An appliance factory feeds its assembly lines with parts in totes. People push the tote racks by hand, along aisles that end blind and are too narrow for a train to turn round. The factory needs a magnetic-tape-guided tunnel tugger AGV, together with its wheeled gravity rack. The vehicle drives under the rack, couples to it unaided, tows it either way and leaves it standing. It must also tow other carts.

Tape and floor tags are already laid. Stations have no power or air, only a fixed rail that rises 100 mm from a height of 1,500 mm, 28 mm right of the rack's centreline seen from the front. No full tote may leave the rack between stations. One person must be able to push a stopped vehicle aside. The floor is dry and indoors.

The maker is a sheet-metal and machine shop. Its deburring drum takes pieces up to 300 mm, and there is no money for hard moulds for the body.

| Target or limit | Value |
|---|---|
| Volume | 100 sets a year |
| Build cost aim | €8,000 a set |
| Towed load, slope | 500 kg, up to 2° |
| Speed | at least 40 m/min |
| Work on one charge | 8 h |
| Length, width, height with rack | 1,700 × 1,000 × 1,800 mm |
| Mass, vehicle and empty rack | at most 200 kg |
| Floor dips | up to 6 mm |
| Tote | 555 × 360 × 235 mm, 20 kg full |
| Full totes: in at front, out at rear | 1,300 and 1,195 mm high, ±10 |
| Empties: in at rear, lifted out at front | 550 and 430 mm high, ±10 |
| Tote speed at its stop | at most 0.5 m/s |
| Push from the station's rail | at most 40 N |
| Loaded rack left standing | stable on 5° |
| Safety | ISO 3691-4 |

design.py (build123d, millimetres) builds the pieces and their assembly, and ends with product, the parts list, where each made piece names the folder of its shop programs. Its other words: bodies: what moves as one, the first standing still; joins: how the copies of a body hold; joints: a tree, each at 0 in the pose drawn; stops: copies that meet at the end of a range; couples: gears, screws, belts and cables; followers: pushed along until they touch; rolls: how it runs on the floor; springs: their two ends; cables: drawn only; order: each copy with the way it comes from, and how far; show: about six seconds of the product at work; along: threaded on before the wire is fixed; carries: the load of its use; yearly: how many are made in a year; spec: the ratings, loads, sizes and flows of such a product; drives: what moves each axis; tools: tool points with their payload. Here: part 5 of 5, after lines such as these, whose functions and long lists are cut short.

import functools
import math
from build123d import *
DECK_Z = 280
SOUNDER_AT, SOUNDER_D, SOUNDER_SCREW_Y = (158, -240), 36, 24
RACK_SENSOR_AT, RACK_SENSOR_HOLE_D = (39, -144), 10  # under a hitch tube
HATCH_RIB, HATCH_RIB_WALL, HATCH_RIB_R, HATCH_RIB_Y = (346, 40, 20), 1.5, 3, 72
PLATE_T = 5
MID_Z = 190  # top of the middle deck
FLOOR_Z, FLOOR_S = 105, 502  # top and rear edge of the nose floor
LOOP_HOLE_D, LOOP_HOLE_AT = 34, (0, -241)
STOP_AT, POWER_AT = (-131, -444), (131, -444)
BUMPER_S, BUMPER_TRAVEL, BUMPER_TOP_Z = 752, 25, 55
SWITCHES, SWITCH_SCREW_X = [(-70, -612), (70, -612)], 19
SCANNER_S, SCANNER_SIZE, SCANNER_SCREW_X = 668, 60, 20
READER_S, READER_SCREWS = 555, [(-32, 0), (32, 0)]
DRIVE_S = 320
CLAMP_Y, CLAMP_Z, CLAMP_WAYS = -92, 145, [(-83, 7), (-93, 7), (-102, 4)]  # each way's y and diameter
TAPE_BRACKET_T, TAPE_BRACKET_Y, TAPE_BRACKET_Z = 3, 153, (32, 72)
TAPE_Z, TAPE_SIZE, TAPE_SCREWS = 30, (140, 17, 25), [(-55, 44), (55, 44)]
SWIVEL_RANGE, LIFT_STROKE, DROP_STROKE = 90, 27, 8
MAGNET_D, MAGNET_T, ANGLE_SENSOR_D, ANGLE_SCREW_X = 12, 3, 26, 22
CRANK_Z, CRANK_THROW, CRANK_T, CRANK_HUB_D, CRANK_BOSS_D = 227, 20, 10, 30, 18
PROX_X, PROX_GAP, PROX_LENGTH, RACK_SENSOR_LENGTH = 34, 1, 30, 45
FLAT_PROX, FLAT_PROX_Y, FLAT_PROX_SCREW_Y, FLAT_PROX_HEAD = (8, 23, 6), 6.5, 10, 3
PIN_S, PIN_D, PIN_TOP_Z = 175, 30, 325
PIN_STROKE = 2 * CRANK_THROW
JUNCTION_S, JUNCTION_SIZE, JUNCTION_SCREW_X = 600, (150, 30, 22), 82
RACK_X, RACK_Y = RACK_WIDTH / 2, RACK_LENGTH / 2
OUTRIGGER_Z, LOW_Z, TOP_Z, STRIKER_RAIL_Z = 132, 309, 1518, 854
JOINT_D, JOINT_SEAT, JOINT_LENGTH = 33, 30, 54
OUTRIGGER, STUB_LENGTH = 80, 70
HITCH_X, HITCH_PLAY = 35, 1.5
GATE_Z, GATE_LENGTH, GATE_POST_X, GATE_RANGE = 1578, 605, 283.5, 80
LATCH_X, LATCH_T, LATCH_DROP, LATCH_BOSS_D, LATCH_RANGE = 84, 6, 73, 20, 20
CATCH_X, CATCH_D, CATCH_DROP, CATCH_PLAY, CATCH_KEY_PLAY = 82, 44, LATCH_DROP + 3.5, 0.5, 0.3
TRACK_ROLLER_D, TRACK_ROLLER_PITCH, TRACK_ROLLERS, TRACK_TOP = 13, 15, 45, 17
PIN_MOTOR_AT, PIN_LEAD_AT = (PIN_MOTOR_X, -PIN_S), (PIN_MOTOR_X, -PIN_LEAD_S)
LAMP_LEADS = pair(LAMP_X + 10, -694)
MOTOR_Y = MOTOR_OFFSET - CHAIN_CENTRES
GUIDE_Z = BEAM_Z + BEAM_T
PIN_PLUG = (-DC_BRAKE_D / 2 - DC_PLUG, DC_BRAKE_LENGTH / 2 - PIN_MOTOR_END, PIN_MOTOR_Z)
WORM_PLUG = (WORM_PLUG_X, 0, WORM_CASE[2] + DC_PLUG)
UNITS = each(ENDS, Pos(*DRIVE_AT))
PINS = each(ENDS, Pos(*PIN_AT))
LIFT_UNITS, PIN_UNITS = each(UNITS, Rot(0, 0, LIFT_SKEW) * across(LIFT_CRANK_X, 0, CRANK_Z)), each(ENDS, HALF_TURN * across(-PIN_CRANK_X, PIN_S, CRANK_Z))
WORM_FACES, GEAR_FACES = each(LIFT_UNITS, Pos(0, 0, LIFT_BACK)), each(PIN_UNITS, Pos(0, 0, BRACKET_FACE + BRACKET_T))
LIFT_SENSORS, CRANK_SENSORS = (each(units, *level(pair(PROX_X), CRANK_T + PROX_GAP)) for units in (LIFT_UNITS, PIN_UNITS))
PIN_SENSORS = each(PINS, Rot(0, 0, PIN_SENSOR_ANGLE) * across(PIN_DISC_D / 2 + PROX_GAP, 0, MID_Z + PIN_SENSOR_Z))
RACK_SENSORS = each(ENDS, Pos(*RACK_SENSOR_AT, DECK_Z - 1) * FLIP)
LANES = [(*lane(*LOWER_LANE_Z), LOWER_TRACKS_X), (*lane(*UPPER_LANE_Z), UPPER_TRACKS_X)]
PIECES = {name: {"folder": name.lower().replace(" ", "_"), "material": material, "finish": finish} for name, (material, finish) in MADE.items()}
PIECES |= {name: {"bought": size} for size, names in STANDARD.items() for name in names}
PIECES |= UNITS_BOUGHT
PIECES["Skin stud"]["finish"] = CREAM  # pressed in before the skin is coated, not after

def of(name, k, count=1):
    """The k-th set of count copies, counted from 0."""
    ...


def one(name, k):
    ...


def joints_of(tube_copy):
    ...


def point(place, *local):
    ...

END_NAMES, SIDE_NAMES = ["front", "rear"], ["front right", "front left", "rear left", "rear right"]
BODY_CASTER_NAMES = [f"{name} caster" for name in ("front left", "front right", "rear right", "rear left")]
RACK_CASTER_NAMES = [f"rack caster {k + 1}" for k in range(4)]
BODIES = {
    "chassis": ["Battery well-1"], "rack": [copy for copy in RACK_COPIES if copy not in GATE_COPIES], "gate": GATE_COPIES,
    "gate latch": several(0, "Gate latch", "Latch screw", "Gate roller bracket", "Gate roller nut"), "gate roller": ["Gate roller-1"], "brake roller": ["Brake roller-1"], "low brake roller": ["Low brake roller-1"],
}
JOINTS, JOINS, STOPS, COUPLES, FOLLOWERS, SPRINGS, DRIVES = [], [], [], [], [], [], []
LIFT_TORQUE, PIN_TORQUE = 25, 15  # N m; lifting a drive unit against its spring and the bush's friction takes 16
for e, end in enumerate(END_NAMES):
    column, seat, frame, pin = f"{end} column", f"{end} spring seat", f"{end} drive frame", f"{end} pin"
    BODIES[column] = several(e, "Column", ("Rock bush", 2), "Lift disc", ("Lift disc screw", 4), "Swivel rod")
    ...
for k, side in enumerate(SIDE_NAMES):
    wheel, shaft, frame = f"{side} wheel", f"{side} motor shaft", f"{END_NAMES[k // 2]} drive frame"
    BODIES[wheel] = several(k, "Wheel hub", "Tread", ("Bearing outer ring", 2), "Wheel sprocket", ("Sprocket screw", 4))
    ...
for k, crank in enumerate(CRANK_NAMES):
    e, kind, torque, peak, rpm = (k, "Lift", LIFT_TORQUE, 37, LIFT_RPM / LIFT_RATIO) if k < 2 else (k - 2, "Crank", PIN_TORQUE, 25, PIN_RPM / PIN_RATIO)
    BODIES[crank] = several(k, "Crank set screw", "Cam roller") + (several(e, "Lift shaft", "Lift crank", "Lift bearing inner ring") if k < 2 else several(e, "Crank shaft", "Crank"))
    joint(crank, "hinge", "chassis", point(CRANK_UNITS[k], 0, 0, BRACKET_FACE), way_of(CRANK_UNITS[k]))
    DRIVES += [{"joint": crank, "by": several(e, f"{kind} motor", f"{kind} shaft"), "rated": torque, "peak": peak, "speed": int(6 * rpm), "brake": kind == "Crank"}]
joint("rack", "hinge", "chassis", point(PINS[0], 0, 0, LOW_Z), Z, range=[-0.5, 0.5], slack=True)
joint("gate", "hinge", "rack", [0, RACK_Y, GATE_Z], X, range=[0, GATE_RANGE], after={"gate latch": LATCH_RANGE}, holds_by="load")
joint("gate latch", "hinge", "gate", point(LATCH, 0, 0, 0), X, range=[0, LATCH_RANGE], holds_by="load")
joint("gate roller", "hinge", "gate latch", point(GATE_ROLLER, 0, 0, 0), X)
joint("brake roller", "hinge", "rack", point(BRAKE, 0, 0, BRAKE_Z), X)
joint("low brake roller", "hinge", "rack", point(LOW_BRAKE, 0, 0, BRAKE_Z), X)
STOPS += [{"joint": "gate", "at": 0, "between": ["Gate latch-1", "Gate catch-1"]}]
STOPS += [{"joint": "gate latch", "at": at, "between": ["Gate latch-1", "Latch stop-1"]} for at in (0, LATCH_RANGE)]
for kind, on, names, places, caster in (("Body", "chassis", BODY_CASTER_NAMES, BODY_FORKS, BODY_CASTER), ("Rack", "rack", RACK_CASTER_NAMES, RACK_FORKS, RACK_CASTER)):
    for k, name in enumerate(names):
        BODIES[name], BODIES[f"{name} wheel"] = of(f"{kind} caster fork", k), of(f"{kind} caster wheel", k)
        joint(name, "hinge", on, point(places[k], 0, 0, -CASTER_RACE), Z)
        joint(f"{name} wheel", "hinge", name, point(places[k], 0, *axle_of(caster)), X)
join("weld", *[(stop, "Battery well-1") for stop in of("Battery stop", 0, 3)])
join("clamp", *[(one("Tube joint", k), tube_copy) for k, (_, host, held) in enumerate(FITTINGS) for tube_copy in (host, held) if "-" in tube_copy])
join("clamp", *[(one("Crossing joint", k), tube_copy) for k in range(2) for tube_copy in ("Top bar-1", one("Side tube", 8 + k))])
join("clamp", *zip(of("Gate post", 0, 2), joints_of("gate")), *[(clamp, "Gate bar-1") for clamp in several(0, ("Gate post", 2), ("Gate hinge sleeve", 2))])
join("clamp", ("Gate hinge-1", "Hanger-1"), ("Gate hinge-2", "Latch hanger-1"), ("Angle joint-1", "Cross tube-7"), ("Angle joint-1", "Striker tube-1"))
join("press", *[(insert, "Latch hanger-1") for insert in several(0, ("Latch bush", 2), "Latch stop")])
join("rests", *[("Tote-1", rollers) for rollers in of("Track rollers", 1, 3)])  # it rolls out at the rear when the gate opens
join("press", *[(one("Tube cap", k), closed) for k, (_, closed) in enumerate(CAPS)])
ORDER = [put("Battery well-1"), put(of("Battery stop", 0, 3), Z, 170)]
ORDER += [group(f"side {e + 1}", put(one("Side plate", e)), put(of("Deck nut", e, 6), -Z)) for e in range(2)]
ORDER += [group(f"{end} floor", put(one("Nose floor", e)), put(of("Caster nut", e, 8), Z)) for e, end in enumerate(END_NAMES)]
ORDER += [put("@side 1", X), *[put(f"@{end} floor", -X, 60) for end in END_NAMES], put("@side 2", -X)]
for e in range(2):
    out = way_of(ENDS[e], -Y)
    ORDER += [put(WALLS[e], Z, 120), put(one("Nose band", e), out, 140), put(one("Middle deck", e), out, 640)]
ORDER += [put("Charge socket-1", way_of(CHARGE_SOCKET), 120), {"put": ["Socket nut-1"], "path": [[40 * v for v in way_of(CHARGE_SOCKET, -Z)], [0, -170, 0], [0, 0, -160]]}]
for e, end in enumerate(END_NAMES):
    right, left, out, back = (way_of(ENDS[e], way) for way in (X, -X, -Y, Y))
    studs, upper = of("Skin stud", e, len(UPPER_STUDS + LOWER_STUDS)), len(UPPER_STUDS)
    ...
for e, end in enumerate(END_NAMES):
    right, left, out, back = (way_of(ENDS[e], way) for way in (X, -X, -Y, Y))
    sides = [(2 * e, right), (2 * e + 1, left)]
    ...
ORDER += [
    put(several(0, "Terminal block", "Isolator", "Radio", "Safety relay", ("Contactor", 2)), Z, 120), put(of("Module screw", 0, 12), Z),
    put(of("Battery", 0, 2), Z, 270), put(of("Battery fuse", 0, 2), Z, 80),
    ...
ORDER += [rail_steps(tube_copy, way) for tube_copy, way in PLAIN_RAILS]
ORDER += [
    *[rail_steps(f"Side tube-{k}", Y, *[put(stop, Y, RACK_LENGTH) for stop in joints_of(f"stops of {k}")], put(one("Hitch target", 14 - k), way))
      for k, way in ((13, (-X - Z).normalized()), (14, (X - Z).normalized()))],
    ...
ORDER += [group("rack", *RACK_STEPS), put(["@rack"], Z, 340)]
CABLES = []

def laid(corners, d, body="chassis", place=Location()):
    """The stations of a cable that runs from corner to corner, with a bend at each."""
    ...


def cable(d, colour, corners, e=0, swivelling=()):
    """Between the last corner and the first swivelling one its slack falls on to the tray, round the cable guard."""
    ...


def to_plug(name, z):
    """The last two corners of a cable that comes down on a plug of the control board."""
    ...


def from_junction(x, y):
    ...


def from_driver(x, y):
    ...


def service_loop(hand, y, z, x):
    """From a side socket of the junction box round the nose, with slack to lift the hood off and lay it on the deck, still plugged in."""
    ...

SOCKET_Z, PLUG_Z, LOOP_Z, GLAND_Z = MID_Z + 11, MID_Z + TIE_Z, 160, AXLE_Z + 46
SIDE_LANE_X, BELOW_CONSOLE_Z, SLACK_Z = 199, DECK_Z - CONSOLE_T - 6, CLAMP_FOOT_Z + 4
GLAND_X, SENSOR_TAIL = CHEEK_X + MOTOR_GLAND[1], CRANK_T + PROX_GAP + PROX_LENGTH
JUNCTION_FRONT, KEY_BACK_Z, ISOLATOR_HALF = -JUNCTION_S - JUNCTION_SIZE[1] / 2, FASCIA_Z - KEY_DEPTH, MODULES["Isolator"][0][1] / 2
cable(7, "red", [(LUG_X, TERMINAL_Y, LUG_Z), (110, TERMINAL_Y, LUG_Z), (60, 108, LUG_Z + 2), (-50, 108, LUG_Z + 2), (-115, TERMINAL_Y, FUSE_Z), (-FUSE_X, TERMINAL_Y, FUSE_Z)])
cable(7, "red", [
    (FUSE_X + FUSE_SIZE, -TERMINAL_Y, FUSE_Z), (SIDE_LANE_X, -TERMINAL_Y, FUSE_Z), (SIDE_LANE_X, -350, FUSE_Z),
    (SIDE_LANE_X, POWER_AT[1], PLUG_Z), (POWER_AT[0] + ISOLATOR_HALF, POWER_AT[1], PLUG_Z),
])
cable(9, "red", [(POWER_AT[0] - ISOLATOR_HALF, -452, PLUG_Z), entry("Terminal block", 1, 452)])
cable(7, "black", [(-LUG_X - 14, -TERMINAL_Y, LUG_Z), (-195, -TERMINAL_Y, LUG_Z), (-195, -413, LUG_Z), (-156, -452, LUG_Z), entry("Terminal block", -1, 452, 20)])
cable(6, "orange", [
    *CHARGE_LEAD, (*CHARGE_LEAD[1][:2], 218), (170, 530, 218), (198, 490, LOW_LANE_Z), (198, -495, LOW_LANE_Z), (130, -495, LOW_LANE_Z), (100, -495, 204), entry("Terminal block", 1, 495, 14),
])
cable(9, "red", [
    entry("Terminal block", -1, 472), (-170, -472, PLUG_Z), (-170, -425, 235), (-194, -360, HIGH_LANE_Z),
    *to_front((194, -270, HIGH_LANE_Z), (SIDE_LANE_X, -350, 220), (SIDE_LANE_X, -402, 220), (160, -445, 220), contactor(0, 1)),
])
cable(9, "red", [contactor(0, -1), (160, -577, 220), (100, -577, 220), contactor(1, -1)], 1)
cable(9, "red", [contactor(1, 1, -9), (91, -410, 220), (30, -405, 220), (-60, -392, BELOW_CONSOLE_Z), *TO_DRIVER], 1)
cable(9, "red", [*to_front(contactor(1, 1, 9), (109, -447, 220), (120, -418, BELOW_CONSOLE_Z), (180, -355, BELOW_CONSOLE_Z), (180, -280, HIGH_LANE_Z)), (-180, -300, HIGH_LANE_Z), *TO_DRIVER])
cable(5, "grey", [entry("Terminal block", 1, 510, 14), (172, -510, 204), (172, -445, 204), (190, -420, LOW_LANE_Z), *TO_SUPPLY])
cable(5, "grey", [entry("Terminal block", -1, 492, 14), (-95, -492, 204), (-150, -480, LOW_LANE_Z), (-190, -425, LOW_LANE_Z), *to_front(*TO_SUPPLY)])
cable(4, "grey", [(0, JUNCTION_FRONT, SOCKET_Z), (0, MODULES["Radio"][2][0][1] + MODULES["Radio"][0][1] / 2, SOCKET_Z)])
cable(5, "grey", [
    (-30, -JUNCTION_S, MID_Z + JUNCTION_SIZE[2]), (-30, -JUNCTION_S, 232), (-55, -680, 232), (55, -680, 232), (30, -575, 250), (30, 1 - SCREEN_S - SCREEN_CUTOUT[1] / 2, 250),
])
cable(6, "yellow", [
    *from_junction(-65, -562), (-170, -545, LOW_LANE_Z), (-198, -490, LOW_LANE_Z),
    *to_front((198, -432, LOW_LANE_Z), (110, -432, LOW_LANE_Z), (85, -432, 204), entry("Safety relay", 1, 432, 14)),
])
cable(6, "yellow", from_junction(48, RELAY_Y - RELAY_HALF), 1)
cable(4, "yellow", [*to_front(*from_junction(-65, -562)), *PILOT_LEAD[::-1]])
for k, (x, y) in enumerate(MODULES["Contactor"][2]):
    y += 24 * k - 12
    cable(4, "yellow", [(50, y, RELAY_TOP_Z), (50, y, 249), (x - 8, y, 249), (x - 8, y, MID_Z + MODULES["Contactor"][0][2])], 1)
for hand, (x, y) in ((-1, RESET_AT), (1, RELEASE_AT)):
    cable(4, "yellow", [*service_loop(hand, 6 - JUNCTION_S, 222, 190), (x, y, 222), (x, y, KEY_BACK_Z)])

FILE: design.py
for e in range(2):
    cable(6, "violet", [*from_driver(-125, -247), (-125, -247, 255), (25, -244, 255), *to_plug("driver", 255)], e)
    # through the grommet, down on to the tray and round the cable guard to the clamp on the drive unit
    (first, _), (second, _), (third, _) = CLAMP_WAYS
    cable(
        7, "orange", [*from_driver(-99, -246), (-5, -246, PLUG_Z), (-5, -246, LOOP_Z), (30, -246, LOOP_Z)], e,
        [(78, 0, SLACK_Z), (78, -60, SLACK_Z), (45, first, CLAMP_Z), (GLAND_X, first, CLAMP_Z), (GLAND_X, MOTOR_Y, GLAND_Z)],
    )
    cable(
        7, "orange", [*from_driver(-111, -236), (-5, -236, PLUG_Z), (-5, -236, LOOP_Z), (-40, -236, LOOP_Z)], e,
        [(-80, 0, SLACK_Z), (-80, -70, SLACK_Z), (-45, second, CLAMP_Z), (80, second, CLAMP_Z), (80, -55, 152), (80, 55, 152), (-GLAND_X, -MOTOR_Y, CLAMP_Z), (-GLAND_X, -MOTOR_Y, GLAND_Z)],
    )
    tape_y, top, (x, y) = TAPE_SIZE[1] / 2 - TAPE_BRACKET_Y, TAPE_Z + TAPE_SIZE[2], (7, LOOP_HOLE_AT[1])
    cable(
        4, "grey", [*to_plug("tape", 222)[::-1], (to_plug("tape", 222)[0][0], -230, 222), (45, y, 222), (x, y, 222), (x, y, 169), (45, y + 8, 169)], e,
        [(86, 35, SLACK_Z + 3), (86, third, SLACK_Z + 3), (30, third, CLAMP_Z), (-30, third, CLAMP_Z), (-30, tape_y, CLAMP_Z), (-30, tape_y, top)],
    )
    link = [(35, tape_y, top), (35, tape_y, 128), (62, -100, 128), (62, 115, 128), (0, -tape_y, 128), (0, -tape_y, top)]
    CABLES.append({"d": 4, "finish": "grey rubber", "through": laid(link, 4, f"{END_NAMES[e]} drive frame", UNITS[e])})
    # the crank units, the sensors and the sounder
    lift, out = (point(WORM_FACES[0] * Pos(WORM_PLUG), 0, 0, z) for z in (0, 22))
    cable(5, "black", [lift, out, (to_plug("lift motor", 0)[0][0], -245, 243), *to_plug("lift motor", 243)], e)
    pin = point(GEAR_FACES[0], *PIN_PLUG)
    cable(5, "black", [pin, (*PIN_LEAD_AT, pin[2]), (*PIN_LEAD_AT, 262), (-140, -205, 262), (-100, -237, 249), (35, -237, 249), (90, -222, 247), *to_plug("pin motor", 247)], e)
    far, near = ([point(sensor, 0, y, FLAT_PROX[2] / 2) for y in (FLAT_PROX_Y + FLAT_PROX[1] / 2, rise)] for sensor, rise in zip(LIFT_SENSORS, (37, 33)))
    cable(3, "black", [*near, (48, -244, near[1][2]), *to_plug("wheels up", near[1][2])], e)
    cable(3, "black", [*far, (56, -250, far[1][2]), (82, -204, far[1][2]), *to_plug("wheels down", far[1][2])], e)
    far, near = (point(PIN_UNITS[0], x, 0, SENSOR_TAIL) for x in (-PROX_X, PROX_X))
    cable(3, "black", [near, (-100, near[1], CRANK_Z), (-100, near[1], 260), (-75, -226, 260), (20, -226, 260), (54, -200, 260), (54, -165, 260), *to_plug("pin home", 260)], e)
    cable(3, "black", [far, (-108, far[1], CRANK_Z), (-108, far[1], 264), (-108, -231, 264), (15, -231, 264), (48, -200, 264), (48, -158, 264), *to_plug("pin down", 264)], e)
    tail, out = (point(PIN_SENSORS[0], 0, 0, PROX_LENGTH + z) for z in (0, 10))
    cable(3, "black", [tail, out, (90, -224, 238), (90, -190, 238), *to_plug("pin up", 238)], e)
    cable(3, "black", [point(RACK_SENSORS[0], 0, 0, RACK_SENSOR_LENGTH), (*RACK_SENSOR_AT, 222), *to_plug("rack", 222)], e)
    cable(3, "black", [(0, ANGLE_SENSOR_D / 2 - DRIVE_S, GUIDE_Z + 2), (0, -250, GUIDE_Z + 2), (70, -235, GUIDE_Z + 2), *to_plug("angle", 268)], e)
    cable(3, "black", [(SOUNDER_AT[0], SOUNDER_AT[1] + SOUNDER_D / 2, 218), *to_plug("sounder", 218)], e)
    # the nose
    cable(7, "grey", [*from_junction(65, -561), (65, -561, 250), (174, -545, 250), (174, -440, 250), (186, -400, 246), (180, -330, 246), (161, -270, 254), *to_plug("nose", 254)], e)
    cable(4, "yellow", [*service_loop(-1, -6 - JUNCTION_S, 244, 170), (-160, -540, 244), (-160, STOP_AT[1], 244), (STOP_AT[0] - 10, STOP_AT[1], 244)], e)
    cable(5, "grey", [*from_junction(16, -545), (16, -545, FLOOR_Z + 15), (16, SCANNER_SIZE / 2 - SCANNER_S, FLOOR_Z + 15)], e)
    cable(4, "grey", [*from_junction(0, -READER_S), (0, -READER_S, FLOOR_Z - PLATE_T)], e)
    for hand, switch, lead in zip((-1, 1), SWITCHES, LAMP_LEADS):
        cable(4, "yellow", [*from_junction(hand * 32, -550), (hand * 32, -550, 135), (*switch, 135), (*switch, FLOOR_Z - PLATE_T)], e)
        cable(3, "black", [(hand * 60, JUNCTION_FRONT, SOCKET_Z), (hand * 60, -650, SOCKET_Z), (*lead, SOCKET_Z), (*lead, MID_Z - PLATE_T)], e)

TOTE_KG, DRAWBAR_PULL = 20, 1000  # a full tote; newtons on a tow pin when 500 kg is stopped hard
STEP, STALL_PULL = 800, 460  # newtons of a person on the hatch, and of the drives on a rack that has snagged

product = {
    "name": "Two-way tunnel tugger AGV with tote rack",
    "yearly": 100,
    "pieces": PIECES,
    "bodies": BODIES,
    "joins": JOINS,
    "joints": JOINTS,
    "stops": STOPS,
    "couples": COUPLES,
    "followers": FOLLOWERS,
    "springs": SPRINGS,
    "drives": DRIVES,
    "rolls": {
        "along": [0, 1, 0],
        "wheels": [[f"{side} wheel", one("Tread", k)] for k, side in enumerate(SIDE_NAMES)]
        + [[f"{name} wheel", one("Body caster wheel", k)] for k, name in enumerate(BODY_CASTER_NAMES)]
        + [[f"{name} wheel", one("Rack caster wheel", k)] for k, name in enumerate(RACK_CASTER_NAMES)],
    },
    # Rails:   battery, 24 V from two 12 V 38 Ah in series, each with a 50 A fuse on its terminal: plus to the isolator, minus to the terminal block (7 mm).
    #          live and switched bus of the terminal block, from the isolator's two terminals (red, 9 mm, 2 x 6 mm2). Each way has its own fuse and entry.
    #          charge, 24 V 10 A, from the socket in the rear slot to the live bus (orange, 6 mm), which feeds nothing else; it works with the vehicle off.
    #          drive, 24 V 40 A, from the switched bus through both contactors in series to each motor driver (red, 9 mm), and on to its board's crank motors at 8 A.
    #          control, 24 V 3 A, from the switched bus to each board (grey, 5 mm), and by its nose cable to the junction box, the radio and the safety relay.
    #          On the board: 5 V 0.1 A for the controller and the angle sensor.
    # On, off: the power knob turns the isolator by its square shaft; off, all but the live bus is dead. It stands clear of a coupled rack.
    #          Only the leads of screen and buttons go to a hood, each with a service loop and a keyed plug at the junction box.
    # Drives:  each wheel motor, with its Hall sensors and brake, on a channel of its end's driver (orange, 7 mm), which the board commands by RS-485 (violet).
    #          Lift and pin motors turn one way only, on the board's switches Q1 and Q2 (black, 5 mm). The lift's worm locks itself; the pin's brake is on Q5.
    # Inputs:  two lift and two crank sensors and the pin, rack and angle sensors on the board's inputs (black, 3 mm); both tape sensors on its RS-485 port (grey, 4 mm).
    #          The vehicle creeps under the rack until both rack sensors see their targets, 9 mm off at most, and only then lets the pins up.
    #          It counts as coupled only while they still do and both pin sensors see their discs.
    #          Screen, radio, scanner, tag reader, bumper switches and lamps on the junction box, and by the nose cable (grey, 7 mm) on the board.
    # Outputs: lamps on Q3, sounder on Q4 (black, 3 mm).
    # Stop:    stop buttons, each bumper and each scanner have their own two-channel inputs of the safety relay, by the junction boxes (yellow, 6 mm, with the bus).
    #          A bumper drops both contactors at once, so all motors are dead and all brakes close; the relay reads their mirror contacts (yellow, 4 mm).
    #          A stop button drops the RUN line, on which the drivers stop at 1.8 m/s2, where the loaded rack would lift at 2.1, and both contactors 0.5 s later.
    #          Only the reset button closes them again, and the boards then wait for a new command.
    #          A scanner slows the vehicle to 0.12 m/s, then stops it on a ramp, and clears by itself. The trailing end's scanner and bumper are muted,
    #          so it can back away from what it has met; under a rack and at a station the floor tag selects a narrow field.
    # Charge:  the charger's plug bridges the socket's pilot contacts, an input of the safety relay by the rear junction box (yellow, 4 mm).
    #          While it is in, both contactors stay open and the brakes closed; once it is out, only the reset button closes the contactors again.
    # Release: the release button is a hold-to-run input of the safety relay. Only while it is held, the contactors are open and no stop button or bumper is pressed
    #          does the relay feed the wheel brakes, from the control rail, by the junction boxes and boards. Letting go, a stop or the power knob closes them.
    "cables": CABLES,
    "order": ORDER,
    "tools": [{"on": one("Track rollers", 3 * k + 1), "at": point(plane, 0, 0, TRACK_TOP), "payload_kg": TOTE_KG} for k, (plane, _, _) in enumerate(LANES)],
    "carries": [{"on": of("Track rollers", k, 3), "newtons": 10 * TOTE_KG} for k in range(2)],
    "show": [
        {"move": {"roll": -700}, "seconds": 1.3},
        {"move": {"front column.turn": 50, "rear column.turn": -50}, "seconds": 0.5},
        {"move": {"front column.turn": 0, "rear column.turn": 0}, "seconds": 0.5},
        {"move": {"gate latch": LATCH_RANGE}, "seconds": 0.3},
        {"move": {"gate": 57, "front pin crank": 180, "rear pin crank": 180, "front lift crank": 95, "rear lift crank": 95}, "seconds": 1.7},
        {"move": {"gate": 0, "front lift crank": 180, "rear lift crank": 180}, "seconds": 1.5},
        {"move": {"gate latch": 0}, "seconds": 0.3},
    ],
    "spec": {
        "size": [2 * (RACK_X + JOINT_SEAT + STUB_LENGTH + 3), 2 * BUMPER_S, GATE_Z + CATCH_D / 2],
        "grams": 160000,
        "volts": 24,
        "watts": 90,  # the mean over a shift, on the move for half of it
        "run_hours": 8,
        "work": [
            {"drive": "front lift crank", "by": "motor", "out": "front column.slide", "travel": LIFT_STROKE, "rated": 1000 * LIFT_TORQUE},
            {"drive": "front pin crank", "by": "motor", "out": "front pin", "travel": PIN_STROKE, "rated": 1000 * PIN_TORQUE},
        ],
        "loads": [
            *[{"on": pin, "newtons": DRAWBAR_PULL, "way": [0, 1, 0], "at": point(place, 0, 0, LOW_Z)} for pin, place in zip(of("Tow pin", 0, 2), PINS)],
            {"on": joints_of("stops of 13")[0], "newtons": STALL_PULL, "way": [0, -1, 0], "at": point(PINS[0], 0, -PIN_D / 2 - HITCH_PLAY, LOW_Z)},
            {"on": "Battery hatch-1", "newtons": STEP, "way": [0, 0, -1], "at": [0, -HATCH_RIB_Y, DECK_Z]},
        ],
    },
}
